**Background**
We supply medical stores and spare parts to field stations with no runway and poor roads. Vans take half a day; our multicopters cannot cover the distance. We need an electric cargo drone that takes off and lands upright but flies on a wing in between. Our own staff, with hand tools and a small workshop, will rig and repair it. We plan to buy 40 a year.

**Goals**
- Carry 10 kg, in parcels up to 250 × 160 × 130 mm, loaded by one person without tools.
- Cruise at 22 m/s and cover 200 km with full cargo.
- Fly home empty.
- Weigh no more than 35 kg at take-off with full cargo, so 25 kg ready to fly without it.
- Survive a level touchdown at 1.5 m/s with nothing bent.

**Constraints**
- Pads measure 4 m by 3 m. The whole aircraft must stay inside them with every rotor turning.
- It travels in our vans, so no packed piece may be longer than 2 m.
- Our chargers serve 44.4 V lithium packs of 12 cells in series. Hover at full load may draw 6 kW.
- It works in showers and stands in full sun.
- A remote stop must cut all propulsion at any time. On the ground, a person beside the aircraft must also be able to make it safe and see whether it is live.
- Build cost aim: €12,000 each for parts and labour, without the ground station. Tooling for the whole airframe may cost €20,000 in total.

**Design reasoning**

**Loads and layout**

1. **Loads at the weight I expect.** The airframe below adds up to about 29 kg with cables, not 25. I therefore size everything for 39 kg, or 383 N.

2. **Separate lift and cruise drives.**
   - Two 27 Ah packs hold 2 × 27 × 44.4 = 2.4 kWh. A multicopter drawing 6 kW empties them in 24 minutes, about 32 km at 22 m/s.
   - Tilting rotors would save the pusher, but each pivot would carry up to 185 N, and one jam in transition loses the aircraft.
   - I take four fixed lift rotors, a wing and one pusher.

3. **A 3.5 m wing.** Its area is about 1.38 m². At 22 m/s the lift coefficient is 383 / (296 × 1.38) = 0.94, below the 1.3 or so at which such a wing stalls. The chord is 490 mm out past the booms, so all ten inner ribs are alike.

4. **Rotor spacing follows from the wing.** Lift propellers are 762 mm across. The chord, two radii and gaps of 69 and 63 mm put the rotor pairs 1,384 mm apart. Rear tips pass 19 mm ahead of the fins. The pusher is 406 mm across: it clears the rear discs by about 20 mm and the ground by 111 mm.

**Thrust against need**

5. **Lift.** The loaded centre of gravity lies at y 679, so each front rotor carries 383 × (1,482 − 679) / 1,384 / 2 = 111 N.
   - That takes about 4.5 N m of the motor's rated 5.4.
   - At 4,500 rpm a rotor should give 185 N, 1.7 times the need.
   - Ideal hover power over the four discs is 3.6 kW. At 60% overall efficiency that is 6 kW.

6. **Cruise.** An estimated 28 N of drag at 22 m/s is 616 W, or about 1 kW from the packs. At 5,700 rpm and 75% propeller efficiency the pusher motor gives 1.4 N m of its rated 2.

7. **Control surfaces.** At 30 m/s an aileron should need 0.85 N m. Its servo gives 1.1 N m and is geared 2:1 by a 12 mm arm and a 24 mm horn. A tail flap needs about 0.22 N m of its servo's 0.55, so tail servos drive directly.

**Structure**

8. **Wood on carbon tubes.** Moulded carbon laminate would be lighter. But moulds for pod, wing panels and tail, with hand lay-up on every aircraft, do not suit the cost aim or €20,000 of tooling. I use 0.8 mm birch skins, 3 mm plywood ribs and spruce stringers on bought tubes.
   - The main joiner is 35 × 31 mm. In a 3 g gust the half-wing's lift acts 644 mm outside the pod wall: 3 × 192 N × 0.644 m = 371 N m, or 229 MPa if this tube takes it all. Carbon tube with most of its fibres lengthwise should stand that.

9. **Aluminium booms.** Carbon would save weight but would not cool the speed controllers. The profile is 70 × 45 mm with a 1.2 mm wall. Its weakest section is at the hole for the wing's plug, where a front rotor at 185 N bends it with 97 N m: 43 MPa before the hole's notch effect. Fatigue at its edge has yet to be worked out.

10. **An inverted-U tail.** It ties the boom ends together and holds the stabilizer about 285 mm above the pusher's disc. A stabilizer at boom height would lie in the pusher's wake.

11. **Sprung legs.** Each bow is 24 × 10 mm bar in 7075-T6, clamped in rubber and undrilled.
    - A foot reaches 500 MPa at about 1,200 N and 23 mm of travel, so a bow stores 28 J.
    - A touchdown at 1.5 m/s brings 44 J, with 57% of it, 25 J, on the front bow.
    - Cargo then feels about 12 g.

**Cargo, batteries and the stop circuit**

12. **A tray that comes down to the ground.** A side door would cut the walls that hang the bay from the wing. The tray hooks on two front pins, swings down 29° on a damped stay, and closes on two slam latches. At 12 g, and with the tray's own weight, each latch takes about 200 N of its 300 N with the parcel centred, and about 260 N with a 250 mm parcel against the rear tie. The ties leave 296 mm for a parcel; sliding stops hold short ones.

13. **Batteries in the nose.** The tail is long. With the packs' centre at y 363 the empty aircraft would balance at y 698, 8 mm behind the range I want, and about 2.5 kg of ballast would have to wait at every station. So the nose is long enough to hold the packs 40 mm farther forward, which brings the balance to 698 − 40 × 9 / 29 = 686. The cargo is centred at y 660, just ahead of the main joiner.
   - The packs' weight lies 81 mm ahead of the front frame. At 12 g it presses the cradle's tabs up against the battery frame, 96 mm behind, with 9 × 9.81 × 12 × 81 / 96 = 890 N.

14. **One contactor cuts all five drives.** A 500 A fuse and a 400 A contactor feed five 125 A branches. Autopilot and servos are fed from ahead of the main fuse. On the ground a lever-lock switch with a lamp works from the top of the right wing tip; on the pod, a hand would have to pass live rotors to reach it. In flight only the remote stop acts, so a broken switch lead cannot drop the aircraft.

15. **Cables part with the airframe.** Power leads run through the inner wings into the booms; tail leads run on through the booms and fins. Keyed plugs sit at every transport joint. The pitot hose parts at its own coupling when the nose comes off.

**Making, at 40 a year**

- Frames, ribs, webs: laser-cut plywood, flat and slotted to locate one another.
- Wing and aileron skins: cut to outline flat, then steamed over forms, so they curve one way only.
- Pod shells and belly hatch: formed ASA, 1.2 mm, with 3° of draft.
- Nose, nacelles, winglets, tail: PA12 powder prints, painted, with openings to let powder out.
- Cargo tray, its stops and battery cradle: 5052 sheet, cut and folded.
- Motor mounts, hardpoints, latch blocks: milled 6061.
- Booms: extruded 6063, sawn, routed and drilled.
- Bought: motors, propellers, controllers, servos, tubes, packs, avionics, latches, stay.

**Assembly and service**

1. Bond frames, walls and shelves into a crate; add cradle and pusher drive; close the shells round it.
2. Wire the power and avionics panels under the open bay, then lift them in. Both come down the same way for repair.
3. Clamp on the leg bows.
4. Bond each wing panel in a jig and close it with its skins; root and boom fairings follow. The right outer wing's upper skin brings switch and lamp with it. Once the wing is closed, neither can be reached: to change one, the lower skin under it has to be cut open and patched. A hatch must be added there; it isn't in the model yet.
5. Fit mounts, nacelles, motors and controllers to the booms. Each of these four controllers comes out on its own cover.
6. Slide on the inner wings, bolt up the booms, latch the outer wings, clamp in the tail.
7. Test the stop circuit on a bench supply before fitting propellers. Then fit propellers, batteries, nose and tray, and balance.

**Check against the brief**

- Parcel size: met; 250 × 160 mm goes into 296 × 184 mm, with 25 mm left under the panels' screws. 10 kg: to be tested in hover and touchdown.
- One person, no tools: not met as it stands. Latches and stay work by hand, but the stay stands in the way of a wide parcel, so its thumb screw has to be undone first. Left out, it lets 10 kg drop on someone's hands at the next opening. The stay must stand beside the parcel's path. But a parcel 160 mm wide leaves 12 mm at each side of the tray, and the stay's damper alone is 14 mm deep, so room for it has to be worked out.
- 22 m/s: 28 N of drag is an estimate; to be tested.
- 200 km loaded: missed. I expect about 1.7 hours, or 135 km. A third pack would add 4.5 kg to an aircraft that is already heavy. It would also take hover to 6 × (43.5 / 39)^1.5 = 7.1 kW. Will 135 km do for the buyer?
- 25 kg empty, 35 kg at take-off: missed, at about 29 and 39 kg. Wood and aluminium are only part of the reason. By volume, pod skins, wing panels and tail come to about 5 kg without their tubes, and carbon moulds cannot take 4 kg out of that. Would the buyer take 39 kg?
- Flying home empty: to be tested. The centre of gravity moves from y 679 to 686, 4 mm inside the range I want. That margin is thin, and 29 kg is an estimate: 0.1 kg too much at the tail uses it up. So every aircraft is balanced before it flies, and empty and loaded trim need a check. The packs are also spent after 135 km out: can the stations charge or swap them?
- Touchdown at 1.5 m/s: to be tested. By calculation the bows stay elastic with all four feet down together and the rotors still carrying the weight. The margin is thin, one foot landing first is not covered, and clamps, frames, battery cradle and tail mounts still need a drop test.
- Pad: the aircraft fits, at 3.5 × 2.41 m with rotors turning. That leaves 0.25 m beyond each wing tip, but an ordinary satellite fix scatters by a metre or more. A finer landing aid must be added, and landing accuracy tested.
- Packed length: met; the longest piece is a boom with its nacelles, 1.75 m, with its propellers turned crosswise.
- 44.4 V: met, by 12 cells of 3.7 V in series. 6 kW in hover: no margin, to be tested; if it draws more, weight has to come off.
- Showers and sun: sealed aileron servos and switch, sealed or painted plywood; to be tested. The tail servos have no seal rating and must give way to sealed ones.
- Remote stop, ground switch and lamp: provided; to be tested before each first flight. The switch lies 0.83 m outside the nearest rotor disc. But a solid-state contactor can fail closed, so a second cut-off must be added.
- 40 a year: not shown; the hours for each aircraft have to be worked out. The boom's profile may have to be bought for several years at once.
- Cost: not costed. Flat-cut wood, bought tubes, prints without moulds and simple forming tools serve it. Parts, labour and tooling must be priced against €12,000 and €20,000 before release.

**Open points**

- The model that follows still has the stay in the parcel's path and unsealed tail servos. It lacks the switch hatch, landing aid and second cut-off.
- That holds up its release, and so do the sums and tests above and the buyer's three answers.

design.py (build123d, millimetres) builds the pieces and their assembly, and ends with product, the parts list, where each made piece names the folder of its shop programs. Its other words: bodies: what moves as one, the first standing still; joins: how the copies of a body hold; joints: a tree, each at 0 in the pose drawn; stops: copies that meet at the end of a range; loops: pins that close a linkage; cables: drawn only; order: each copy with the way it comes from, and how far; show: about six seconds of the product at work; carries: the load of its use; yearly: how many are made in a year; spec: the ratings, loads, sizes and flows of such a product; drives: what moves each axis; tools: tool points with their payload; balances: it walks, flies, swims or balances. Part 1 of 6:

FILE: design.py
"""Twin-boom lift-plus-cruise cargo drone, 3.5 m span, 10 kg payload.

x points to the port wing, y aft from the boom tips, z up from the ground. "Left" is port.
"""

import math
from bisect import bisect
from functools import cache

from build123d import *


BOND = 0.15  # glue line between a skin and what it covers, or between two skins
SEAM = BOND / 2
PLY = 3
SIDES = (1, -1)  # left, right
CLEAR = {3: 3.4, 4: 4.5, 5: 5.5, 6: 6.6}  # clearance holes of metric screws
PITCH = {3: 0.5, 4: 0.7, 5: 0.8, 6: 1}
CLINCH_HOLE = 5.4  # for an M4 clinch nut

# Pod. Rows of a hull: y, half width, middle height, half height, fullness above and below (2 is an ellipse)
POD_Z = 314
POD = [(y, half, POD_Z, high, above, below) for y, half, high, above, below in (
    (105, 0, 0, 2, 2), (110, 15, 29, 2.1, 2.2), (122, 29, 52, 2.2, 2.5), (145, 47, 76, 2.6, 3.1), (195, 74, 104, 3.4, 4.3),
    (265, 96, 123, 4.3, 5.5), (384, 111, 131, 5.1, 6.3), (450, 117, 132, 5.4, 6.6), (700, 117, 132, 5.4, 6.6), (1035, 117, 132, 5.4, 6.6),
    (1070, 115, 129, 5.2, 6.1), (1110, 106, 116, 4.8, 5.2), (1170, 83, 89, 3.7, 3.8), (1240, 47, 47, 2.4, 2.4))]
POD_SKIN, POD_LEAN = 1.2, math.tan(math.radians(3))  # draft of the sides, for the forming tools
BELLY = POD_Z - POD[7][3]
NOSE_SEAM, NOSE_LIP, LIP_PLAY, LIP_TAPER = 386, 14, 0.25, (5, 1.5)  # the nose comes off for the batteries
NOSE_SCREWS, NOSE_MAGNETS, MAGNET = [(x, NOSE_SEAM + 6) for x in (-28, 28)], [(x, 427) for x in (-58, 58)], (10, 3)  # screws below, magnets above
SEAM_STRIP, SEAM_STRIP_YS = (16, 1.5), (450, 1035)
STATIC_AT, STATIC_PORT, STATIC_HOLE, STATIC_FLANGE = (440, 296), 6, 6.5, (16, 1)  # y and z of a flush static port in each flank
POD_END = POD[-1][0]

# Plywood crate inside the pod
FRONT_FRAME, BATTERY_FRAME, BAY_FRAME, REAR_FRAME = (401, 407), (498, 502), (922, 926), (1038, 1044)  # front and aft faces
FIREWALL = (1212, 1215)
BAY_FRONT, BAY_REAR = BATTERY_FRAME[1], BAY_FRAME[0]
WALL_X, WALL_LOW, WALL_TOP = 96, 200, 425
SLOT_PLAY = 0.2
DOUBLER, DOUBLER_HALF = 2, [(44, -40), (44, 0), (20, 29)]  # on each wall, as y and z from the main joiner
DOUBLER_BOLTS, WASHER = [(y, z) for y in (-35, 35) for z in (-31, -7)], (12, 4.3, 1)
INLETS, INLET_Y, INLET = (-24, 0, 24), 472, (12, 36)
DECK_Z = 355  # top of the power deck
DECK_WINDOWS, DECK_OPENING, PANEL_Z = ((514, 672), (696, 901)), 156, DECK_Z - PLY  # power panel and avionics panel hang under the windows
POWER_PANEL, POWER_PANEL_YS, PANEL_YS = 1.5, (517, 680), (700, 906)
POWER_SCREWS, PANEL_SCREWS = ([(x, y) for x in (-85.5, 85.5) for y in ys] for ys in ((526, 665), (715, 893)))
SHELF_ZS, SHELF_HALF, TAB = (203, 409), 50, 40
HEAT_PLATE_Z, HEAT_PLATE = 267, 2

# Cargo tray: it hooks on two headed pins at the front, two slam latches hold its rear, and a damped stay lets it down
CARGO_Y = 660  # the centre of the cargo: 10 kg here bring the aircraft's centre from y 686 to 679
HATCH_YS, HATCH_HALF, HATCH_CORNER, HATCH_GAP = (BAY_FRONT + 12, BAY_REAR), 95, 4, 1
TRAY_YS = (HATCH_YS[0] + 1.5, HATCH_YS[1] - HATCH_GAP)
CARGO_SHEET, CARGO_BEND, CARGO_FLAT, CARGO_HALF, CARGO_HIGH, CARGO_SLOPE = 1.2, 1.5, 52, 93, 48, 15
CARGO_Z = BELLY + POD_SKIN + 0.25
SLOPE_RUN = 21  # up the tray's slopes to the latches and the bolts of the stops
CARGO_WINDOWS, CARGO_WINDOW = (575, 670, 765, 860), (68, 70, 12)
STRAP_YS, STRAP_SLOT, STRAP_SLOT_Z, STRAP = (CARGO_Y - 45, CARGO_Y + 45), (28, 5), 37, (25, 1.2)
TRAY_PIN_AT, TRAY_PIN, TRAY_PIN_FLANGE, TRAY_PIN_LENGTH, HOOK_DEPTH, TRAY_SWING = (548, 214), 8, (20, 14, 2.6), 8, 5, 29
TRAY_PIN_HEAD, TRAY_PIN_NECK, TRAY_PIN_SPIGOT = (16, 12, 1.4), 2, PLY - 0.2  # head and flange are cones, each its wide and narrow end and its length
TIE, TIE_SCREW_RUNS, TIE_SLOT = (174, 20, 6), (-9, 10), (34, 26, 8)  # across, high and thick; along the slopes from SLOPE_RUN; middle, length and width
TIE_YS = (TRAY_YS[0] + TIE[2] / 2, 821)
STAY_TOP, STAY_FOOT, STAY_ARMS, STAY_BAR, STAY_PIN, STAY_SCREW_X = (910, 216), (839, 197), (87, 116), (12, 3), 5, 13  # pivots as y and z; upper and lower arm
STAY_GAP, STAY_BOSS = STAY_BAR[1] / 2 + 0.2, 5  # half the width between two cheeks; thickness of the tapped one
STAY_PLATE, STAY_DAMPER, STAY_STEP = (36, 14, 4), (32, 14), STAY_BAR[1] + 0.2  # the upper arm lies one step to port of the lower
HANGER, HANGER_SCREW_X, BUFFER, BUFFER_POCKET = (30, 15, 20), 7, (7.8, 5), (8, 3)
OVER_TRAVEL = 1  # the shut tray can be pushed up so far against its buffers, and in this the bolts shoot
HANGER_Z = CARGO_SHEET + OVER_TRAVEL
TRAY_PUSH = math.degrees(OVER_TRAVEL / math.cos(math.radians(CARGO_SLOPE)) / (TRAY_YS[1] - TRAY_PIN_AT[0]))
CATCH_Y, CATCH, CATCH_THROW, CATCH_SCREW = BAY_REAR - HANGER[1] - 1, (22, 52, 33), 8, 67
STOP_SHEET, STOP_HIGH, STOP_FOOT, STOP_BOLT, STOP_HOLE, STOP_SLOT, PARCEL = 2, 42, (28, 24), 14, 7.2, (60, 125), 200  # the stops are set for a parcel 200 long

# Batteries: two 12S packs, as far forward as the nose allows; empty, the aircraft balances at 32% of the mean chord
PACK, PACK_Z, PAD, LINER = (66, 220, 165), 227, 65, (170, 40, 4)  # foam liners take up the packs' scatter and swelling
PACK_Y = BATTERY_FRAME[0] - PAD - PACK[1] / 2
CRADLE_SHEET, CRADLE_BEND, CRADLE_HALF, CRADLE_HIGH, CRADLE_LIP = 1.2, 1.2, 71.2, 50, 8
CRADLE_FRONT, CRADLE_SIDES, CRADLE_LIP_HALF = PACK_Y - PACK[1] / 2 - 2.6, (260, 490), 45
CRADLE_TAB = (12, 44)  # between these heights each side runs on through the battery frame
CRADLE_WINDOWS, CRADLE_WINDOW = [(x, y) for x in (-33, 33) for y in (360, 455)], (34, 52, 8)
STRAP_Y, PLUG_X, PLUG_Z, BATTERY_PLUG, PLUG_PITCH = 315, 22, 424, (32, 14, 4), 15  # the two corners on the minus side are cut off, as a key
SHROUD, PLUG_BODY, SOCKET_FLANGE, SOCKET_SCREW_Z = (2, 10), 14, (36, 30, 5), 11.5
SOCKET_Y = FRONT_FRAME[0] - SHROUD[1] - 2

LEG_YS, LEG_SECTION, LEG_CORNER = (432, 1013), (10, 24), 3
LEG_TOP, LEG_FLAT, LEG_RADIUS, LEG_BEND, LEG_STRAIGHT = 187, 97, 87, 77, 104
LUG_X, LUG, LUG_HALF, LUG_TOP, LUG_TENON, LEG_BOLT_Y, LEG_SLOT = 52, 12, 24, 204, (192, 202), 18, (186, 27)
LEG_PAD, PAD_EAR, PAD_SQUEEZE, LEG_CAP = 2, 4, 0.4, 6
LUG_SOLE = LEG_TOP - LEG_SECTION[0] - LEG_PAD + PAD_SQUEEZE
LEG_SPLAY = 90 - LEG_BEND
KNEE = (LEG_FLAT + LEG_RADIUS * math.sin(math.radians(LEG_BEND)), LEG_TOP - LEG_SECTION[0] / 2 - LEG_RADIUS * (1 - math.cos(math.radians(LEG_BEND))))
ANKLE = (KNEE[0] + LEG_STRAIGHT * math.sin(math.radians(LEG_SPLAY)), KNEE[1] - LEG_STRAIGHT * math.cos(math.radians(LEG_SPLAY)))
FOOT_WALL, FOOT_SOCKET = 2, 14

# Wing. A section is chord, thickness and camber; the root is close to NACA 4415
WING_Y, WING_Z, KINK_X, TIP_X = 548, 378, 620, 1640
ROOT_FOIL, TIP_FOIL = (490, 73, 20), (266, 45, 12)
WING_SKIN, ROOT_GAP = 0.8, 0.7  # birch plywood, sealed on both faces: in the sun it grows as little as the stringers under it
SWEEP = math.degrees(math.atan2(ROOT_FOIL[0] - TIP_FOIL[0], TIP_X - KINK_X))
WINGLET = [  # length along its curve; x, y and z of the leading edge; cant; section
    (0, TIP_X, WING_Y, WING_Z, 0, *TIP_FOIL), (20, 1660, 550, 381, 14, 262, 41, 11), (42, 1680, 562, 391, 35, 255, 31, 7), (69, 1697, 598, 412, 56, 236, 22, 4),
    (107, 1713, 652, 446, 68, 206, 16, 2), (148, 1727, 709, 485, 72, 175, 13, 1), (188, 1739, 764, 523, 74, 145, 11, 0), (227, 1749, 818, 560, 75, 115, 9, 0)]
WINGLET_TOP = [(740, 512), (850, 545), (940, 551)]
WINGLET_SKIN, WINGLET_SPIGOT = 1, 18
# What runs along the wing, as y and z
POWER_WAY, SERVO_WAY, MAIN_SPAR, LATCH, REAR_SPAR, TIP_SPAR = (620, 404), (655, 400), (695, 398), (790, 394), (880, 392), (625, 391)
MAIN_JOINER, REAR_JOINER, MAIN_SLEEVE, REAR_SLEEVE = (35, 31), (20, 17), (36.7, 35.3), (21.8, 20.4)  # outside and bore; what telescopes has 0.3 of play, the rear pair 0.4
OUTER_SPAR, OUTER_PIN, TIP_TUBE, NOSE_ROD = (30.7, 27.7), (16.6, 13.6), (16, 13), 8
INNER_RIBS = (119, 299, 479, 554, 614)  # inboard faces
OUTER_RIBS = (623, 800, 940, 1080, 1260, 1440)
SPAR_ROOT_X, PIN_ROOT_X = 420, 520
STRINGER, COMB, SHARES = 4, 10, [0.08 + 0.11 * k for k in range(8)]  # stringers under both skins, at these shares of the chord
STRINGERS = {  # length; and for each row of them the first rib, the skin, and which of the shares
    "Inner stringer": (498, [(INNER_RIBS[0], 1, (0, 1, 3, 4, 5, 6, 7))]),
    "Lower stringer": (363, [(INNER_RIBS[0], -1, range(8)), (OUTER_RIBS[4], -1, (3, 4))]),
    "Outer stringer": (996, [(OUTER_RIBS[0], 1, (0, 1, 3, 4)), (OUTER_RIBS[0], -1, (0, 1, 2))]),
    "Root stringer": (464, [(OUTER_RIBS[0], 1, (5,)), (OUTER_RIBS[0], -1, (3, 4, 5))]),
    "Short stringer": (183, [(OUTER_RIBS[0], side, (6, 7)) for side in SIDES])}
COMBS = {"Inner comb": (STRINGERS["Inner stringer"][0], INNER_RIBS), "Outer comb": (STRINGERS["Outer stringer"][0], OUTER_RIBS)}  # in place of the third upper stringer
HARDPOINT_WIDTH, HARDPOINT_FOOT, HARDPOINT_RING, BOLT_SPREAD, HARDPOINT_SCREW = 20, 12, 3, 28, -20
SEAT_WALL, SEAT_LENGTH, SEAT_FLANGE, SEAT_PLAY = 2, 8, (3.5, 2), 0.2
LATCH_BLOCK, LATCH_SCREW_Y, LATCH_BORE, LOCK_Y, KEY_HOLE = (16, 34, 22), 12.5, 10.8, 5.1, 8  # the tubes locate a panel; the pin has 0.4 of play all round
LOCK_THREAD, LOCK_HOLE = 5, 4.2
LATCH_PIN, LATCH_COLLAR, LATCH_GROOVE, LATCH_STUD, TOMMY_HOLE, TOMMY_BACK = 10, 14, (5.4, 4.4), 10, 2.5, 3
LATCH_COLLARS = (INNER_RIBS[0] - WALL_X - PLY, OUTER_RIBS[0] - INNER_RIBS[-1] - PLY)  # lengths at the pod and at the outer joint
POWER_PLUG, SERVO_PLUG, PLUG_KEY, HOLDER, SHELF_TAB = (24, 30, 2), (12, 16.8, 3), 2.8, 27, 12  # body, flange and its thickness; a half-round key clocks each body
POD_PORTS = [(POWER_WAY, 31), (MAIN_SPAR, 36), (LATCH, LATCH_COLLAR + 1), (REAR_SPAR, 21)]
FAIRING = [  # root of the chord's share (negative below the nose), width, glue line
    (-0.32, 3, 0.2), (-0.18, 8, 0.2), (-0.03, 10, 0.2), (0.2, 10, 0.1), (0.43, 8, 0.1), (0.7, 8, 0.1), (0.86, 3, 0.1)]
BOOM_COVE, FAIRING_EDGE = (4, 9), 1.2  # radius of the blend between boom and leading edge, at its ends and on top
SWITCH_AT, SWITCH_PLATE, LAMP_X = (1550, 0.64), (36, 22), 13  # arming switch on top of the right wing tip, as x and share of the chord; the lamp lies outboard of it
SWITCH_HOLES = [(0, 6.2), (LAMP_X, 5.2)]

# Ailerons, in their own frame: the middle of the hinge, X along it, Y aft
AILERON_LENGTH, AILERON_CHORD, AILERON_NOSE, AILERON_GAP = 598, 104, 16.8, 1.5
AILERON_AT, AILERON_DROOP = (1170, 811, 389.8), 6.4
AILERON_LIPS, AILERON_FLANKS = {1: -6, -1: -8.5}, {1: 5.5, -1: 8}  # upper and lower skin
AILERON_RIBS, HINGE_TUBE, HINGE_RIB, WEB_Y = (-297.5, -150, 150, 297.5), (8, 6), 4, -20
HORN_X, HORN, HORN_ARM, SERVO_ARM, LINK_X, BALL_LINK = 12.5, 2, 24, 12, 17.5, 20  # the horn stands out under the wing and gears the servo down 2:1
HORN_SLOT, ROD_WAY_OUT, SERVO_SWING = (7, 24, 3), 12, (-42, 45)
SERVO_BAY_Y, SERVO_COVER, SERVO_OPENING, SERVO_AT = -85, (82, 76, 6), (66, 60, 3), (10, 19.5)
COVER_SCREWS = [(x, y) for x in (-37, 37) for y in (-33, 33)]
SERVO_LUG_YS = (14, -34)
LEAD_PLUG, LEAD_NOSE = (4, 8, 7), (2.4, 6, 4)  # each servo has a socket for its lead
COMPASS_X = 180  # on the left aileron web, 0.8 m from the nearest power lead

# Booms
BOOM_X, BOOM_Z, BOOM, BOOM_WALL, BOOM_YS = 518, 355, (70, 45, 19), 1.2, (185, 1397)
BOOM_TOP, BOOM_FLOOR, BOOM_GAP = BOOM_Z + BOOM[1] / 2, BOOM_Z - BOOM[1] / 2, 0.5
ROTOR_YS = (98, 1482)
FRONT_NACELLE = [(0, 0, 349, 0, 2, 2), (5, 15, 350, 9, 2, 2), (17, 29, 352, 18, 2.2, 2.1), (38, 46, 356, 28, 2.6, 2.3), (60, 57, 355.5, 31.5, 3, 2.4),
                 (98, 63, 354.5, 32.5, 3, 2.4), (140, 57, 356, 31, 3, 2.5), (165, 46, 355.5, 27, 3, 2.8), (BOOM_YS[0], 35, BOOM_Z, 22.5, 3, 3)]
NECK_Y, TAIL_TUBE_Z = 1747, 362.5
REAR_NACELLE = [(BOOM_YS[1], 35, BOOM_Z, 22.5, 3, 3), (1415, 45, 355.5, 27, 3, 2.8), (1440, 57, 356, 31, 3, 2.5), (1482, 63, 354.5, 32.5, 3, 2.4), (1524, 57, 356, 31, 3, 2.5),
                (1552, 45, 355.5, 26, 3, 2.7), (1582, 35, 355.5, 22.5, 3, 3), (1662, 27, 359.5, 18.5, 3, 3), (NECK_Y, 19, TAIL_TUBE_Z, 15.5, 2.8, 2.8)]
NACELLE_SKIN, TONGUE, WELL, VENT, NACELLE_SCREW = 1.1, 12, 84, 62, 38  # the nacelles are fairings and carry no load
MOTOR_Z, MOUNT_WIDTH, MOUNT_DEPTH, MOUNT_HIGH, MOUNT_CORNER = 349, 36, 13.5, 42.2, 4.2
SPIGOT, MOUNT_SCREW_X = 50, 9
MOUNT_HAUNCH = (-54, -3)  # the nose of a mount's large window: the bar under it deepens toward the motor
ESC, ESC_YS, ESC_SCREW_Y, PUSHER_ESC_Y = (30, 80, 16), (350, 1235), 30, 1110
ESC_HATCH, ESC_COVER, COVER_SCREW_Y = (31, 104, 6.5), (32, 136, 1.5), 60  # near the boom's ends, where it bends least
BACKING, SLEEVE = (22, 76, 2), (8, 5.6)
TAIL_TUBE, TAIL_TUBE_YS, FERRULE, FERRULE_GROOVE = (20, 17), (1576, 1892), 16, (15.8, 4.6)
TAIL_LOCK_Y, TAIL_PLUG_Y = TAIL_TUBE_YS[0] - FERRULE / 2, TAIL_TUBE_YS[0] - FERRULE - SERVO_PLUG[2]
TAIL_BLOCK, TAIL_BLOCK_YS, CLAMP_YS, CLAMP_X, CLAMP_EAR, CLAMP_SLIT = 24, (1547, 1627), (1606, 1620), 14, 28, 2  # the rear mount's clamp for the tail tube

# Motors and propellers, along the shaft from the motor's base
MOTOR_D, MOTOR_HIGH, MOTOR_BOSS, MOTOR_PCD, HUB_PCD, PILOT = 80, 40, 42, 40, 20, 6
MOTOR_BEARING_ZS, STACK_Z, LIFT_STACK, PUSHER_STACK = (2, 23.5), 21, 22, 10
HUB, HUB_PLATE = (72, 30, 16), (74, 34, 3)
LIFT_RADIUS = 381
PUSHER_RADIUS = 203
PUSHER_BLADE, BLADE_ROOT = {"twist": 2.4, "slim": 0.75, "rake": 2.2}, 30.5  # against a lift blade
BLADE = [  # share of the radius, leading edge, chord, thickness, angle, rise
    (0.08, 11, 22, 11, 8, 0), (0.13, 14, 33, 9, 14, 0), (0.19, 17, 50, 6.5, 17, 0), (0.26, 18, 55, 5.5, 16, 0), (0.4, 18, 52, 4.6, 13, 0.5),
    (0.55, 18, 45, 3.8, 11, 1), (0.7, 17, 38, 3, 9, 2), (0.84, 15, 32, 2.4, 7.5, 3), (0.94, 10, 26, 1.9, 6.5, 4), (1, -1, 14, 1.3, 6, 5)]

# Tail, in the frame of a flap's hinge: X across, Y aft, Z along the span
TAIL_END = 2122
FIN_Z, STAB_Z, CORNER_RADIUS = 395, 811.5, 14
FIN_ROOT_FOIL, FIN_TOP_FOIL, STAB_FOIL = (240, 27.5, 0), (167, 20, 0), (163, 20, 0)
FIN_ROOT = [(NECK_Y, 19, TAIL_TUBE_Z, 15.5, 2.8, 2.8), (1802, 22, 362.5, 23, 2.8, 2.8), (1867, 24, 363, 30, 2.8, 2.8), (1932, 24, 365, 28, 2.8, 2.8),
            (2012, 22, 367, 25.5, 2.8, 2.8), (2082, 17, 369, 23.5, 2.8, 2.8), (2112, 13, 370, 22.5, 2.6, 2.6), (TAIL_END + 4, 7, 370, 20, 2.4, 2.4)]
PANEL = 378  # fin and stabilizer half are as long as the printer allows, which adds seams
TAIL_SKIN, CENTRE_RIB = 0.8, 3
FLAP_CHORD, FLAP_NOSE, FLAP_GAP, COVE, COVE_LIP = 60, 7.7, 1, 8.5, -4.5  # rudders and elevator
HINGE_Y, STAB_HALF = TAIL_END - FLAP_CHORD, PANEL + CENTRE_RIB / 2
TAIL_SPAR, TAIL_SPAR_Y, FIN_SPAR_ZS, STAB_SPAR_HALF = (10, 8), -75, (-25, 392), 440
FIN_SCREW_YS, STAB_SCREW_Y, STAB_SCREW_ZS = (-125, -47), -54, (8, 20)
FIN_WEB = (2, 14)  # thickness and height of the web that ties each of a fin's screw bosses to both skins
SLIM_SERVO, SLIM_LUG_YS, BLADE_KEY, FLAP_PIN_DEPTH = (10, 30, 33), (-26.5, 10.5), (3, 12), 18

# Electrics on the power panel and the avionics panel, as x and y
TERMINAL, BUS = 18, (20, 2)  # height of the terminals above the panel; section of the copper bars
FUSE_AT, FUSE_PITCH, CONTACTOR_AT, CONTACTOR_PITCH = (-55, 557.5), 35, (0, 589), 28
BLOCK_AT, BLOCK_STUD_Y, POST_AT, TAP_FUSE_AT = (0, 644), 631, (55, 540), (-15, 526)
BOARD_AT, BOARD, BOARD_CORNER, SPACER = (0, 760), (120, 90, 1.6), 3, 10
BOARD_HOLES = [(x, y) for x in (-55, 55) for y in (-40, 40)]
BOARD_PLUGS = {"supply": (-30, -38), "contactor": (-8, -39), "left wing": (53, 0), "right wing": (-53, 0), "autopilot": (0, 39), "pusher": (36, 39)}
AUTOPILOT_AT, AUTOPILOT, DAMPER, RADIO_AT = (0, 835), (94, 44, 17), 5, (-42, 883)
UNIT_SCREW, FUSE_SCREW = 14, 6  # the small units are screwed down this far to each side of their middles
RANGEFINDER_Y, GNSS_Y, RANGE_WINDOW = 950, 976, (38, 18)
AIRSPEED_AT = (84, 398)  # x and z, on the front frame; the hoses fall from here to their ports, and drain
COUPLING_AT, NIPPLE, AIR_SOCKET = (AIRSPEED_AT[0], 358), (4, 5), (9, 3, 15)  # the pitot line parts here when the nose comes off; tip and shank; size, and its ends ahead of the frame


# ---------------------------------------------------------------- sections and lofts

def station(rows, y):
    """The row at y, on curves that pass through the given rows and never overshoot them. A hull that starts from a point starts round."""
    along = (lambda v: math.sqrt(max(v - rows[0][0], 0))) if rows[0][1] == 0 else float
    knots = [along(row[0]) for row in rows]
    k = min(max(bisect(knots, along(y)) - 1, 0), len(rows) - 2)
    step = knots[k + 1] - knots[k]
    t, out = (along(y) - knots[k]) / step, []
    for values in list(zip(*rows))[1:]:
        rates = [(b - a) / (q - p) for a, b, p, q in zip(values, values[1:], knots, knots[1:])]
        slopes = [rates[0], *(2 * p * q / (p + q) if p * q > 0 else 0 for p, q in zip(rates, rates[1:])), rates[-1]]
        out.append((1 + 2 * t) * (1 - t) ** 2 * values[k] + t * t * (3 - 2 * t) * values[k + 1] + step * t * (1 - t) * ((1 - t) * slopes[k] - t * slopes[k + 1]))
    return out


def hull_point(rows, y, side, turn):
    """A point of a hull's section, turn radians round from its port side over the top (1) or the bottom (-1)."""
    half, mid, high, above, below = station(rows, y)
    power, c, s = above if side > 0 else below, math.cos(turn), math.sin(turn)
    r = (abs(c) ** power + abs(s) ** power) ** (-1 / power)
    return Vector((half - POD_LEAN * (rows is POD) * high * r * s) * r * c, mid + side * high * r * s)


def arch(rows, y, side, inset=0.0):
    """The upper (1) or lower (-1) half of a hull's section at y, inset from its outside."""
    step, points, ways = math.pi / 20, [], []
    for k in range(21):
        point = hull_point(rows, y, side, k * step)
        ways.append((hull_point(rows, y, side, (k + 0.01) * step) - hull_point(rows, y, side, (k - 0.01) * step)) / 0.02)
        out = Vector(ways[k].Y * side, -ways[k].X * side * (0 < k < 20)).normalized()
        flare = (hull_point(rows, y + 0.1, side, k * step) - point).dot(out) / 0.1
        points.append(point - out * inset * math.hypot(1, flare))
    return Edge.make_spline(points, [ways[0], ways[-1]], parameters=list(range(21)), scale=False)


def pod_side(z, y=WING_Y):
    """The pod's half width at a height."""
    half, mid, high, above, below = station(POD, y)
    power = above if z > mid else below
    return (half - POD_LEAN * abs(z - mid)) * (1 - (abs(z - mid) / high) ** power) ** (1 / power)


def belly(x, y):
    half, mid, high, _, below = station(POD, y)
    return mid - high * (1 - (abs(x) / (half - POD_LEAN * high)) ** below) ** (1 / below)


def ring(rows, y, inset=0.0):
    return Wire([arch(rows, y, 1, inset), arch(rows, y, -1, inset)])


def band(outer, inner):
    """The section of a skin between two curves."""
    return Wire([outer, Edge.make_line(outer @ 1, inner @ 1), inner, Edge.make_line(inner @ 0, outer @ 0)])


def parted(skin, side, z):
    """A skin trimmed back from its parting by half a glue line."""
    return skin.split(Plane.XY.offset(z + side * SEAM), Keep.TOP if side > 0 else Keep.BOTTOM)


def across(y):
    return Plane.XZ.offset(-y)


def along_wing(x):
    return Plane((x, WING_Y, WING_Z), x_dir=(0, 1, 0), z_dir=(1, 0, 0))


def spread(first, last, count):
    return [first + (last - first) * k / (count - 1) for k in range(count)]


def hull(rows, first, last, inset=0.0, count=22):
    """The solid of a hull between two stations; the sections crowd toward its ends."""
    return Solid.make_loft([across(y) * ring(rows, y, inset) for y in [first + (last - first) * math.sin(turn) ** 2 for turn in spread(0, math.pi / 2, count)]])


def foil_point(u, side, shape, edge, inset=0.0):
    """A point of a NACA four-digit section at u squared of its chord. edge: half the thickness of the trailing edge."""
    chord, thickness, camber = shape

    def outside(v):
        x = v * v
        half = 5 * thickness * (0.2969 * v - 0.126 * x - 0.3516 * x ** 2 + 0.2843 * x ** 3 - 0.1036 * x ** 4)
        return Vector(chord * x, camber * x * (1 - x) * (4.85 - 1.9 * x) + side * (half + edge * x))

    way = (outside(u + 1e-5) - outside(u - 1e-5)).normalized()
    return outside(u) + Vector(way.Y * (1 - u ** 12), -way.X * (1 - u ** 12) - u ** 12) * side * inset


def flank(side, shape, edge, inset=0.0, until=1.0):
    """The upper or lower curve of a section, from its nose to a share of its chord."""
    step = math.sqrt(until) / 12
    point = lambda u: foil_point(u, side, shape, edge, inset)
    ways = [(point(u + 1e-3) - point(u - 1e-3)) * (step / 2e-3) for u in (0, 12 * step)]
    return Edge.make_spline([point(k * step) for k in range(13)], [Vector(0, ways[0].Y), ways[1]], parameters=list(range(13)), scale=False)


def foil(shape, edge, inset=0.0, until=1.0):
    upper, lower = (flank(side, shape, edge, inset, until) for side in SIDES)
    return Wire([upper, Edge.make_line(upper @ 1, lower @ 1), lower])


def wing_foil(x):
    share = max(x - KINK_X, 0) / (TIP_X - KINK_X)
    return tuple(a + (b - a) * share for a, b in zip(ROOT_FOIL, TIP_FOIL))


def wing_height(x, y, side, inset=0.0):
    """The height of the wing's upper or lower surface."""
    low, high = 0.0, 1.0
    for _ in range(24):
        point = foil_point((low + high) / 2, side, wing_foil(abs(x)), WING_SKIN, inset)
        low, high = ((low + high) / 2, high) if point.X < y - WING_Y else (low, (low + high) / 2)
    return WING_Z + point.Y


def tail_section(shape, z, inset=0.0, end=FLAP_CHORD):
    """A section of the tail about its hinge line, from the nose to end."""
    nose = FLAP_CHORD - shape[0]
    return Plane((0, nose, z), x_dir=(0, 1, 0), z_dir=(0, 0, -1)) * foil(shape, TAIL_SKIN, inset, (end - nose) / shape[0])


def block(xs, ys, zs):
    """A box between two x, two y and two z."""
    return Solid.make_box(*(abs(b - a) for a, b in (xs, ys, zs)), Plane((min(xs), min(ys), min(zs))))


def rod(d, start, end):
    """A cylinder from one point to another."""
    way = Vector(end) - Vector(start)
    return Solid.make_cylinder(d / 2, way.length, Plane(start, z_dir=way))


def pattern(pcd):
    """Four holes on a circle, square to the axes."""
    return [(a * pcd / math.sqrt(8), b * pcd / math.sqrt(8)) for a, b in ((1, 1), (-1, 1), (-1, -1), (1, -1))]


def keyed_hole(d, *ways):
    """A hole 0.2 over a plug's body, notched for its key toward x (1) or the other way (-1)."""
    with BuildSketch() as hole:
        Circle(d / 2 + 0.1)
        with Locations([(way * d / 2, 0) for way in ways]):
            Circle(PLUG_KEY / 2 + 0.1)
    return hole.sketch


def handed(piece, hand):
    """The left piece as it is, or its mirror image."""
    return piece if hand > 0 else piece.mirror(Plane.YZ)


def aileron_frame(hand):
    return Pos(hand * AILERON_AT[0], *AILERON_AT[1:]) * Rot(0, 0, -hand * SWEEP)


def skin_over(x, y, side, inset=0.0):
    """The height of the wing's surface in the frame of the left aileron."""
    point = (aileron_frame(1) * Pos(x, y)).position
    return wing_height(point.X, point.Y, side, inset) - AILERON_AT[2]


BAY_SLOPE = math.degrees(math.atan2(skin_over(0, SERVO_BAY_Y + 30, -1) - skin_over(0, SERVO_BAY_Y - 30, -1), 60))
SERVO_BAY = Pos(0, SERVO_BAY_Y, skin_over(0, SERVO_BAY_Y, -1)) * Rot(BAY_SLOPE, 0, 0)
SERVO_SEAT = SERVO_BAY * Pos(0, *SERVO_AT)
ON_FLOOR = (Align.CENTER, Align.CENTER, Align.MIN)


# ---------------------------------------------------------------- pod

def make_nose():
    """Printed nose with a tapered lip that enters the shells, a flush pitot port, and a bracket for the socket of its air coupling."""
    tip, straight, (air_x, air_z) = POD[0][0], NOSE_LIP - LIP_TAPER[0], COUPLING_AT
    air_ys, boss = [FRONT_FRAME[0] - end for end in AIR_SOCKET[1:]], AIR_SOCKET[0] / 2 + 2
    lip = lambda *rows: Solid.make_loft([across(NOSE_SEAM + y) * ring(POD, NOSE_SEAM, POD_SKIN + LIP_PLAY + inset) for y, inset in rows], ruled=True)
    with BuildPart() as room:
        add(hull(POD, tip + 3 * POD_SKIN, NOSE_SEAM - 8, POD_SKIN))
        add(lip((-9, 1.5), (straight, 1.5), (NOSE_LIP + 1, 1.8 + LIP_TAPER[1])))
        add(rod(8, (0, tip, POD_Z), (0, tip + 12, POD_Z)), mode=Mode.SUBTRACT)
        for x, y in NOSE_SCREWS:
            add(block((x - 5, x + 5), (y - 18, y + 10), (BELLY, BELLY + 10)), mode=Mode.SUBTRACT)
        for x, z in NOSE_MAGNETS:
            add(block((x - 7, x + 7), (NOSE_SEAM + 2, FRONT_FRAME[0] + 1), (z - 7, z + 20)), mode=Mode.SUBTRACT)
        add(block((air_x - boss, POD[7][1]), air_ys, (air_z - boss, air_z + boss)), mode=Mode.SUBTRACT)
    with BuildPart() as nose:
        add(hull(POD, tip + 0.2, NOSE_SEAM))
        add(lip((-2, 0), (straight, 0), (NOSE_LIP, LIP_TAPER[1])))
        add(room.part, mode=Mode.SUBTRACT)
        add(rod(2.5, (0, tip - 1, POD_Z), (0, tip + 13, POD_Z)), mode=Mode.SUBTRACT)
        add(rod(4.2, (0, tip + 6, POD_Z), (0, tip + 13, POD_Z)), mode=Mode.SUBTRACT)  # the hose is bonded in
        add(rod(AIR_SOCKET[0] + 0.2, *[(air_x, y, air_z) for y in air_ys]), mode=Mode.SUBTRACT)
        for x, z in NOSE_MAGNETS:
            add(rod(MAGNET[0] + 0.2, (x, FRONT_FRAME[0] - MAGNET[1], z), (x, FRONT_FRAME[0], z)), mode=Mode.SUBTRACT)
        for x, y in NOSE_SCREWS:
            add(rod(4, (x, y, BELLY), (x, y, BELLY + 12)), mode=Mode.SUBTRACT)
    return nose.part


def pod_stations():
    return spread(NOSE_SEAM + SEAM, POD_END, 48)


def pod_shell(side):
    return parted(Solid.make_loft([across(y) * band(arch(POD, y, side), arch(POD, y, side, POD_SKIN)) for y in pod_stations()]), side, POD_Z)


def make_upper_shell():
    """Formed roof of the pod, with the ports that the wing roots cover."""
    with BuildPart() as shell:
        add(pod_shell(1))
        for (y, z), d in POD_PORTS:
            add(rod(d, (-130, y, z), (130, y, z)), mode=Mode.SUBTRACT)
    return shell.part


def belly_openings():
    """Cargo opening, leg slots, cooling inlets and the rangefinder's window"""
    with BuildSketch() as openings:
        with Locations((0, sum(HATCH_YS) / 2)):
            RectangleRounded(2 * HATCH_HALF, HATCH_YS[1] - HATCH_YS[0], HATCH_CORNER)
        with Locations([(0, y) for y in LEG_YS]):
            RectangleRounded(*LEG_SLOT, 3)
            with Locations([(side * LUG_X, 0) for side in SIDES]):
                RectangleRounded(LUG + 2 * PAD_EAR + 2, 2 * LUG_HALF + 2, 3)
        with Locations([(x, INLET_Y) for x in INLETS]):
            RectangleRounded(*INLET, 4)
        with Locations((0, RANGEFINDER_Y)):
            RectangleRounded(*RANGE_WINDOW, 4)
    return openings.sketch


PUSHER_ESC_SCREWS = [(0, PUSHER_ESC_Y + side * ESC_SCREW_Y) for side in SIDES]
BELLY_HOLES = [(at, CLEAR[3]) for at in NOSE_SCREWS] + [(at, 8) for at in PUSHER_ESC_SCREWS]  # the larger ones pass a driver


def make_lower_shell():
    with BuildPart() as shell:
        add(pod_shell(-1))
        extrude(belly_openings(), POD_Z, mode=Mode.SUBTRACT)
        for at, d in BELLY_HOLES:
            add(rod(d, (*at, 0), (*at, POD_Z)), mode=Mode.SUBTRACT)
        add(rod(STATIC_HOLE, (-130, *STATIC_AT), (130, *STATIC_AT)), mode=Mode.SUBTRACT)
    return shell.part


def hatch_outline():
    with BuildSketch() as outline:
        with Locations((0, sum(TRAY_YS) / 2)):
            RectangleRounded(2 * (HATCH_HALF - HATCH_GAP), TRAY_YS[1] - TRAY_YS[0], HATCH_CORNER)
        with Locations([(side * HATCH_HALF, BAY_REAR) for side in SIDES]):  # the latches lie in these notches
            RectangleRounded(2 * (HATCH_HALF - CARGO_FLAT - 2), 2 * (BAY_REAR - CATCH_Y + CATCH_SCREW + 2 * CATCH_THROW), HATCH_CORNER, mode=Mode.SUBTRACT)
    return outline.sketch


def make_belly_hatch():
    """The piece of the belly that comes down with the cargo tray"""
    with BuildPart() as hatch:
        extrude(across(BAY_FRONT) * Face(band(arch(POD, CARGO_Y, -1), arch(POD, CARGO_Y, -1, POD_SKIN))), BAY_REAR - BAY_FRONT, dir=(0, 1, 0))
        extrude(hatch_outline(), POD_Z, mode=Mode.INTERSECT)
    return hatch.part


STRIP_X = pod_side(POD_Z + SEAM_STRIP[0] / 2) - POD_SKIN - BOND - SEAM_STRIP[1]  # inner face of a seam strip


def make_seam_strip():
    """Lies in notches of the frames behind the seam of the shells, which are guided by it and lapped on it"""
    with BuildPart() as strip:
        Box(SEAM_STRIP_YS[1] - SEAM_STRIP_YS[0], *SEAM_STRIP, align=ON_FLOOR)
    return strip.part


def frame_blank(y):
    """A frame as the shells hold it, slotted from above for the side walls and mortised for the leg lugs."""
    with BuildSketch() as blank:
        add(Face(ring(POD, y, POD_SKIN + BOND)))
        with Locations([(side * (WALL_X + PLY / 2), POD_Z) for side in SIDES]):
            Rectangle(PLY + SLOT_PLAY, 150, align=(Align.CENTER, Align.MIN), mode=Mode.SUBTRACT)
        with Locations([(side * LUG_X, sum(LUG_TENON) / 2) for side in SIDES]):
            Rectangle(LUG + SLOT_PLAY, LUG_TENON[1] - LUG_TENON[0] + SLOT_PLAY, mode=Mode.SUBTRACT)
        if BATTERY_FRAME[0] <= y <= BAY_FRAME[1]:  # the walls of the bay hold the seam strips and the power deck
            with Locations([(side * (STRIP_X + 5), POD_Z) for side in SIDES]):
                Rectangle(10, SEAM_STRIP[0] + SLOT_PLAY, mode=Mode.SUBTRACT)
            with Locations((0, DECK_Z - PLY / 2)):
                Rectangle(TAB + SLOT_PLAY, PLY + SLOT_PLAY, mode=Mode.SUBTRACT)
    return blank.sketch


SLOPES = [Pos(side * CARGO_FLAT, 0, CARGO_Z) * Rot(0, -side * CARGO_SLOPE, 0) * Pos(side * SLOPE_RUN) for side in SIDES]  # on the underside of the cargo tray
HANGER_HOLES = [(point.X, point.Z) for slope in SLOPES for point in [(slope * Pos(side * HANGER_SCREW_X, 0, HANGER_Z + HANGER[2] / 2)).position for side in SIDES]]
STAY_HOLES = [(STAY_STEP + side * STAY_SCREW_X, STAY_TOP[1]) for side in SIDES]
SOCKET_HOLES = [(side * PLUG_X, PLUG_Z + way * SOCKET_SCREW_Z) for side in SIDES for way in SIDES]


def plug_outline(more=0.0):
    """The keyed section of a battery socket; plus lies toward +x."""
    with BuildSketch() as outline:
        Rectangle(*BATTERY_PLUG[:2])
        chamfer(outline.vertices().group_by(Axis.X)[0], BATTERY_PLUG[2])
        if more:
            offset(amount=more, kind=Kind.INTERSECTION)
    return outline.sketch


def make_front_frame():
    """Carries the front bow and the battery cradle"""
    with BuildPart() as frame:
        with BuildSketch():
            add(frame_blank(FRONT_FRAME[0]))
            with Locations((0, PACK_Z - CRADLE_SHEET - 0.1)):
                RectangleRounded(2 * CRADLE_HALF + SLOT_PLAY, PACK[2] + CRADLE_LIP + 7, 1.5, align=(Align.CENTER, Align.MIN), mode=Mode.SUBTRACT)
            with Locations([(side * PLUG_X, PLUG_Z) for side in SIDES]):
                add(plug_outline(SLOT_PLAY / 2), mode=Mode.SUBTRACT)
            with Locations(SOCKET_HOLES):
                Circle(CLEAR[3] / 2, mode=Mode.SUBTRACT)
            with Locations(NOSE_MAGNETS):
                Circle(MAGNET[0] / 2 + 0.1, mode=Mode.SUBTRACT)
            with Locations(AIRSPEED_AT):
                SlotOverall(24, 6, rotation=90, mode=Mode.SUBTRACT)
            with Locations(COUPLING_AT):
                Circle(NIPPLE[1] / 2 + 0.1, mode=Mode.SUBTRACT)
        extrude(amount=FRONT_FRAME[1] - FRONT_FRAME[0])
    return frame.part


def make_battery_frame():
    """Stop of the batteries and front wall of the cargo bay"""
    with BuildPart() as frame:
        with BuildSketch():
            add(frame_blank(BATTERY_FRAME[0]))
            with Locations((0, 407)):
                RectangleRounded(150, 52, 14, mode=Mode.SUBTRACT)
            with Locations([(x, 292) for x in (-42, 42)]):
                RectangleRounded(40, 96, 14, mode=Mode.SUBTRACT)
            with Locations((0, 207)):
                RectangleRounded(70, 18, 7, mode=Mode.SUBTRACT)
            with Locations((0, PACK_Z + SLOT_PLAY / 2)):  # the cradle's tabs press upward
                Rectangle(TAB + SLOT_PLAY, 4, align=(Align.CENTER, Align.MAX), mode=Mode.SUBTRACT)
            with Locations([(side * (CRADLE_HALF - CRADLE_SHEET / 2), PACK_Z - CRADLE_SHEET + sum(CRADLE_TAB) / 2) for side in SIDES]):
                Rectangle(PLY, CRADLE_TAB[1] - CRADLE_TAB[0] + SLOT_PLAY, mode=Mode.SUBTRACT)
        extrude(amount=BATTERY_FRAME[1] - BATTERY_FRAME[0])
    return frame.part


def make_bay_frame():
    """Rear wall of the cargo bay"""
    with BuildPart() as frame:
        with BuildSketch():
            add(frame_blank(BAY_FRAME[0]))
            with Locations([(x, 282) for x in (-46, 46)]):
                RectangleRounded(72, 112, 14, mode=Mode.SUBTRACT)
            with Locations([(x, 402) for x in (-56, 56)]):
                RectangleRounded(48, 58, 12, mode=Mode.SUBTRACT)
            with Locations([(0, z + PLY / 2) for z in SHELF_ZS]):
                Rectangle(TAB + SLOT_PLAY, PLY + SLOT_PLAY, mode=Mode.SUBTRACT)
            with Locations(HANGER_HOLES + STAY_HOLES):
                Circle(CLEAR[4] / 2, mode=Mode.SUBTRACT)
        extrude(amount=BAY_FRAME[1] - BAY_FRAME[0])
    return frame.part


def make_rear_frame():
    """Carries the rear bow and the heat plate"""
    with BuildPart() as frame:
        with BuildSketch():
            add(frame_blank(REAR_FRAME[1]))
            with Locations((0, 338)):
                RectangleRounded(160, 118, 22, mode=Mode.SUBTRACT)
            with Locations((0, 240)):
                RectangleRounded(130, 30, 12, mode=Mode.SUBTRACT)
            with Locations([(0, z - SLOT_PLAY / 2) for z in (*SHELF_ZS, HEAT_PLATE_Z)]):
                Rectangle(TAB + SLOT_PLAY, 4.4, align=(Align.CENTER, Align.MIN), mode=Mode.SUBTRACT)
        extrude(amount=REAR_FRAME[1] - REAR_FRAME[0])
    return frame.part


DOUBLER_HOLES = [(MAIN_SPAR[0] + y, MAIN_SPAR[1] + z) for y, z in DOUBLER_BOLTS]


def make_side_wall():
    """Hangs the cargo bay on the wing joiners; halved into the four frames"""
    front, rear = FRONT_FRAME[0], REAR_FRAME[1]
    with BuildPart() as wall:
        with BuildSketch():
            Polygon((front, WALL_LOW + 10), (front + 30, WALL_LOW), (rear, WALL_LOW), (rear, WALL_TOP - 3), (rear - 20, WALL_TOP), (front + 60, WALL_TOP), (front, WALL_TOP - 10), align=None)
            with Locations([((a + b) / 2, POD_Z) for a, b in (BATTERY_FRAME, BAY_FRAME)]):
                Rectangle(BAY_FRAME[1] - BAY_FRAME[0] + SLOT_PLAY, 150, align=(Align.CENTER, Align.MAX), mode=Mode.SUBTRACT)
            with Locations((front, POD_Z), (rear, POD_Z)):
                Rectangle(2 * (FRONT_FRAME[1] - front), 150, align=(Align.CENTER, Align.MAX), mode=Mode.SUBTRACT)
            for y, length in ((597, 146), (787, 154)):
                with Locations((y, 292)):
                    RectangleRounded(length, 104, 28, mode=Mode.SUBTRACT)
            for at, size in (((453, 275), (56, 90)), ((982, 310), (56, 150))):
                with Locations(at):
                    RectangleRounded(*size, 18, mode=Mode.SUBTRACT)
            with Locations(POWER_WAY):
                add(keyed_hole(HOLDER, 1), mode=Mode.SUBTRACT)
            for at, d in ((MAIN_SPAR, seat_outside(MAIN_JOINER) + 0.2), (LATCH, 5.2), (REAR_SPAR, seat_outside(REAR_JOINER) + 0.2), (TRAY_PIN_AT, TRAY_PIN + 0.2)):
                with Locations(at):
                    Circle(d / 2, mode=Mode.SUBTRACT)
            with Locations(DOUBLER_HOLES):
                Circle(2.1, mode=Mode.SUBTRACT)
        extrude(amount=PLY)
    return wall.part


def make_wall_doubler():
    """Hangs a side wall on the main seat: it closes over the joiner, and is bonded and bolted to the wood below it"""
    with BuildPart() as doubler:
        with BuildSketch() as outline:
            Polygon(*DOUBLER_HALF, *[(-y, z) for y, z in reversed(DOUBLER_HALF)], align=None)
            fillet(outline.vertices(), 8)
            Circle(seat_outside(MAIN_JOINER) / 2 + 0.1, mode=Mode.SUBTRACT)
            with Locations(DOUBLER_BOLTS):
                Circle(CLEAR[4] / 2, mode=Mode.SUBTRACT)
        extrude(amount=DOUBLER)
    return doubler.part


def seat_outside(joiner):
    return joiner[0] + 2 * SEAT_WALL


def joiner_seat(joiner):
    """Flanged sleeve in a side wall for a joiner tube"""
    outside = seat_outside(joiner)
    with BuildPart() as seat:
        Cylinder(outside / 2 + SEAT_FLANGE[0], SEAT_FLANGE[1], align=(Align.CENTER, Align.CENTER, Align.MAX))
        Cylinder(outside / 2, SEAT_LENGTH, align=ON_FLOOR)
        Hole((joiner[0] + SEAT_PLAY) / 2)
        chamfer(seat.edges().group_by(Axis.Z)[-1], 0.5)
    return seat.part


def make_main_seat():
    return joiner_seat(MAIN_JOINER)


def make_rear_seat():
    return joiner_seat(REAR_JOINER)

def make_socket_holder():
    """Brings the wing socket out through the shell; it is keyed in the side wall, and the socket in it"""
    top = INNER_RIBS[0] - 2 * POWER_PLUG[2] - WALL_X
    with BuildPart() as holder:
        Cylinder(HOLDER / 2, PLY, align=ON_FLOOR)
        add(rod(POWER_PLUG[1], (0, 0, PLY), (0, 0, top)))
        Hole(POWER_PLUG[0] / 2 + 0.1)
        chamfer(holder.edges().group_by(Axis.Z)[0].sort_by(SortBy.RADIUS)[-1], 0.4)
        add(rod(PLUG_KEY, (0, HOLDER / 2 + 0.05, 0), (0, HOLDER / 2 + 0.05, PLY)))
        add(rod(PLUG_KEY + 0.2, (0, POWER_PLUG[0] / 2, 2 * PLY), (0, POWER_PLUG[0] / 2, top)), mode=Mode.SUBTRACT)
    return holder.part


def make_hanger():
    """Block on the bay frame: a latch bolt rests on its top; its underside holds a buffer, and stops the cargo tray"""
    with BuildPart() as hanger:
        Box(*HANGER, align=ON_FLOOR)
        Cylinder(BUFFER_POCKET[0] / 2, BUFFER_POCKET[1], align=ON_FLOOR, mode=Mode.SUBTRACT)
        for side in SIDES:
            add(rod(4, (side * HANGER_SCREW_X, -HANGER[1], HANGER[2] / 2), (side * HANGER_SCREW_X, HANGER[1], HANGER[2] / 2)), mode=Mode.SUBTRACT)
    return hanger.part


def make_tray_buffer():
    """Foam plug under a hanger; squeezed by 1, it keeps the shut tray from rattling"""
    with BuildPart() as buffer:
        Cylinder(BUFFER[0] / 2, BUFFER[1], align=ON_FLOOR)
    return buffer.part


def tray_pin_profile():
    """Radius and height round a tray pin, from its spigot over flange and neck to its head; z = 0 is the side wall's face."""
    pin, (wide, narrow, thick), (head, throat, cone) = TRAY_PIN / 2, TRAY_PIN_FLANGE, TRAY_PIN_HEAD
    under = thick + TRAY_PIN_NECK
    return [(pin, -TRAY_PIN_SPIGOT), (pin, 0), (wide / 2, 0), (wide / 2, 0.8), (narrow / 2, thick), (pin, thick),
            (pin, under), (throat / 2, under), (head / 2, under + cone), (head / 2, TRAY_PIN_LENGTH)]


def make_tray_pin():
    """Bonded in a side wall, and screwed from outside; its cones lead the tray's hook onto the neck, and its head keeps it there"""
    with BuildPart() as pin:
        with BuildSketch(Plane.XZ):
            Polygon((0, -TRAY_PIN_SPIGOT), *tray_pin_profile(), (0, TRAY_PIN_LENGTH), align=None)
        revolve(axis=Axis.Z)
        Hole(2)
    return pin.part


def trough(inset, radius):
    """The cargo tray's section, filled, at its outside or its inside."""
    slope = math.radians(CARGO_SLOPE)
    flat, half = CARGO_FLAT - inset * math.tan(slope / 2), CARGO_HALF - inset
    knee = inset + (half - flat) * math.tan(slope)
    with BuildSketch() as section:
        Polygon((-flat, inset), (flat, inset), (half, knee), (half, CARGO_HIGH), (-half, CARGO_HIGH), (-half, knee), align=None)
        fillet(section.vertices().filter_by_position(Axis.Y, 0, CARGO_HIGH - 1), radius)
    return section.sketch


def cargo_floor_holes():
    with BuildSketch() as holes:
        with Locations([(0, y) for y in CARGO_WINDOWS]):
            RectangleRounded(*CARGO_WINDOW)
    return holes.sketch


def cargo_slope_holes(side):
    """In a slope of the tray: the slots along which the stops are set, the latch's opening and nut, and the screws of the ties."""
    with BuildSketch() as holes:
        with Locations([(0, CARGO_Y + way * sum(STOP_SLOT) / 2) for way in SIDES]):
            RectangleRounded(5.3, STOP_SLOT[1] - STOP_SLOT[0] + 6, 0.5)
        with Locations((0, CATCH_Y + 0.3)):
            RectangleRounded(CATCH[0] + 0.6, CATCH[1] + CATCH_THROW, 0.5, align=(Align.CENTER, Align.MAX))
        with Locations((0, CATCH_Y - CATCH_SCREW)):
            Circle(CLINCH_HOLE / 2)
        with Locations([(side * run, y) for run in TIE_SCREW_RUNS for y in TIE_YS]):
            Circle(CLEAR[3] / 2)
    return holes.sketch


def cargo_side_cuts():
    """In each side of the tray, as y and height: the hook, the strap slots, a notch at the cargo's centre, and the lead-in of the rear corner."""
    y, z, wide, top = TRAY_PIN_AT[0], TRAY_PIN_AT[1] - CARGO_Z - 0.2 - HOOK_DEPTH, TRAY_PIN + 0.4, CARGO_HIGH + 1
    with BuildSketch() as cuts:
        with Locations((y, z + HOOK_DEPTH / 2)):
            SlotCenterToCenter(HOOK_DEPTH, wide, rotation=90)
        Polygon((y, z - wide / 2), (y, z + wide / 2), (y - 11, z + wide / 2), (y - 16, top), (BAY_FRONT, top), (BAY_FRONT, z - wide / 2), align=None)
        with Locations([(strap, STRAP_SLOT_Z) for strap in STRAP_YS]):
            SlotOverall(*STRAP_SLOT)
        Polygon((CARGO_Y, top - 5), (CARGO_Y + 4, top), (CARGO_Y - 4, top), align=None)
        Polygon((BAY_REAR, top - 26), (BAY_REAR, top), (BAY_REAR - 14, top), align=None)
    return cuts.sketch


def make_cargo_tray():
    """Folded floor of the bay. It is hooked on at the front with its rear on the ground, and swung up until the latches snap in"""
    with BuildPart() as tray:
        with BuildSketch(across(TRAY_YS[1])):
            add(trough(0, CARGO_BEND + CARGO_SHEET))
            add(trough(CARGO_SHEET, CARGO_BEND), mode=Mode.SUBTRACT)
        extrude(amount=TRAY_YS[1] - TRAY_YS[0])
        extrude(cargo_floor_holes(), 2 * CARGO_SHEET, mode=Mode.SUBTRACT)
        extrude(Plane.YZ * cargo_side_cuts(), CARGO_HALF + 1, both=True, mode=Mode.SUBTRACT)
        for side, slope in zip(SIDES, SLOPES):
            extrude(Pos(0, 0, -CARGO_Z) * slope * cargo_slope_holes(side), 2 * CARGO_SHEET, both=True, mode=Mode.SUBTRACT)
    return tray.part


TIE_SCREWS = [slope * Pos(side * run) for side, slope in zip(SIDES, SLOPES) for run in TIE_SCREW_RUNS]


def tie_outline():
    """X is across, Y up from the tray's underside."""
    with BuildSketch() as outline:
        add(trough(CARGO_SHEET, CARGO_BEND))
        with Locations((0, TIE[1])):
            RectangleRounded(TIE[0], 2 * TIE[1], 3, align=(Align.CENTER, Align.MAX), mode=Mode.INTERSECT)
        with Locations([(side * TIE_SLOT[0], (TIE[1] + CARGO_SHEET) / 2) for side in SIDES]):
            SlotOverall(*TIE_SLOT[1:], mode=Mode.SUBTRACT)
        with Locations([(side * STAY_SCREW_X, STAY_FOOT[1] - CARGO_Z) for side in SIDES]):
            Circle(CLEAR[4] / 2, mode=Mode.SUBTRACT)
    return outline.sketch


def tie_threads():
    """Where the screws from the tray's slopes enter a tie: a point and a way."""
    upright = (across(TIE[2] / 2).location * Pos(0, CARGO_Z)).inverse()
    return [((upright * screw * Pos(0, 0, CARGO_SHEET)).position, Plane(upright * screw).z_dir) for screw in TIE_SCREWS]


def make_tray_tie():
    """Beam across the tray, bonded and screwed to its floor and slopes: the front one keeps the hooks apart, the rear one takes the stay"""
    with BuildPart() as tie:
        extrude(tie_outline(), TIE[2])
        for point, way in tie_threads():
            add(rod(3, point - way, point + way * TIE[1]), mode=Mode.SUBTRACT)
    return tie.part


def stop_bends():
    """Where a stop's two feet leave its face: X points down, square to the tray's slope."""
    starts = [(slope * Pos(0, 0, CARGO_SHEET + 2 * STOP_SHEET)).position for slope in SLOPES]
    return [Pos(start.X, start.Z - CARGO_Z) * Rot(0, 0, side * CARGO_SLOPE - 90) for side, start in zip(SIDES, starts)]


def stop_face():
    inner, outer = ((stop_bends()[0] * Pos(0, way * STOP_FOOT[0] / 2)).position for way in (-1, 1))
    half = [(inner.X, inner.Y), (outer.X, outer.Y), (outer.X, STOP_HIGH)]
    with BuildSketch() as face:
        Polygon(*half, *[(-x, y) for x, y in reversed(half)], align=None)
        fillet(face.vertices().group_by(Axis.Y)[-1], 6)
        with Locations((0, 23)):
            SlotOverall(100, 18, mode=Mode.SUBTRACT)
    return face.sketch


def make_cargo_stop():
    """Set against an end of the parcel and clamped by two knurled nuts; both come out for a load of 220 to 280, which lies between the ties"""
    with BuildPart() as stop:
        extrude(stop_face(), STOP_SHEET)
        for start in stop_bends():
            extrude(start * (Plane.XZ * flange(STOP_FOOT[1], STOP_SHEET, STOP_SHEET)), STOP_FOOT[0] / 2, both=True)
            add(start * rod(STOP_HOLE, (0, 0, STOP_BOLT), (3 * STOP_SHEET, 0, STOP_BOLT)), mode=Mode.SUBTRACT)
    return stop.part


def cradle_floor():
    """The flat of the cradle between its bends, with the tab that enters the battery frame."""
    outer = CRADLE_BEND + CRADLE_SHEET
    start = CRADLE_FRONT + outer
    half = [(CRADLE_LIP_HALF, start), (CRADLE_LIP_HALF, start + 6), (CRADLE_HALF - outer - 6, CRADLE_SIDES[0]), (CRADLE_HALF - outer, CRADLE_SIDES[0]), (CRADLE_HALF - outer, CRADLE_SIDES[1]),
            (CRADLE_HALF - outer - 6, CRADLE_SIDES[1]), (CRADLE_HALF - outer - 6, BATTERY_FRAME[0]), (TAB / 2, BATTERY_FRAME[0]), (TAB / 2, BATTERY_FRAME[1])]
    with BuildSketch() as floor:
        Polygon(*half, *[(-x, y) for x, y in reversed(half)], align=None)
        with Locations(CRADLE_WINDOWS):
            RectangleRounded(*CRADLE_WINDOW, mode=Mode.SUBTRACT)
    return floor.sketch
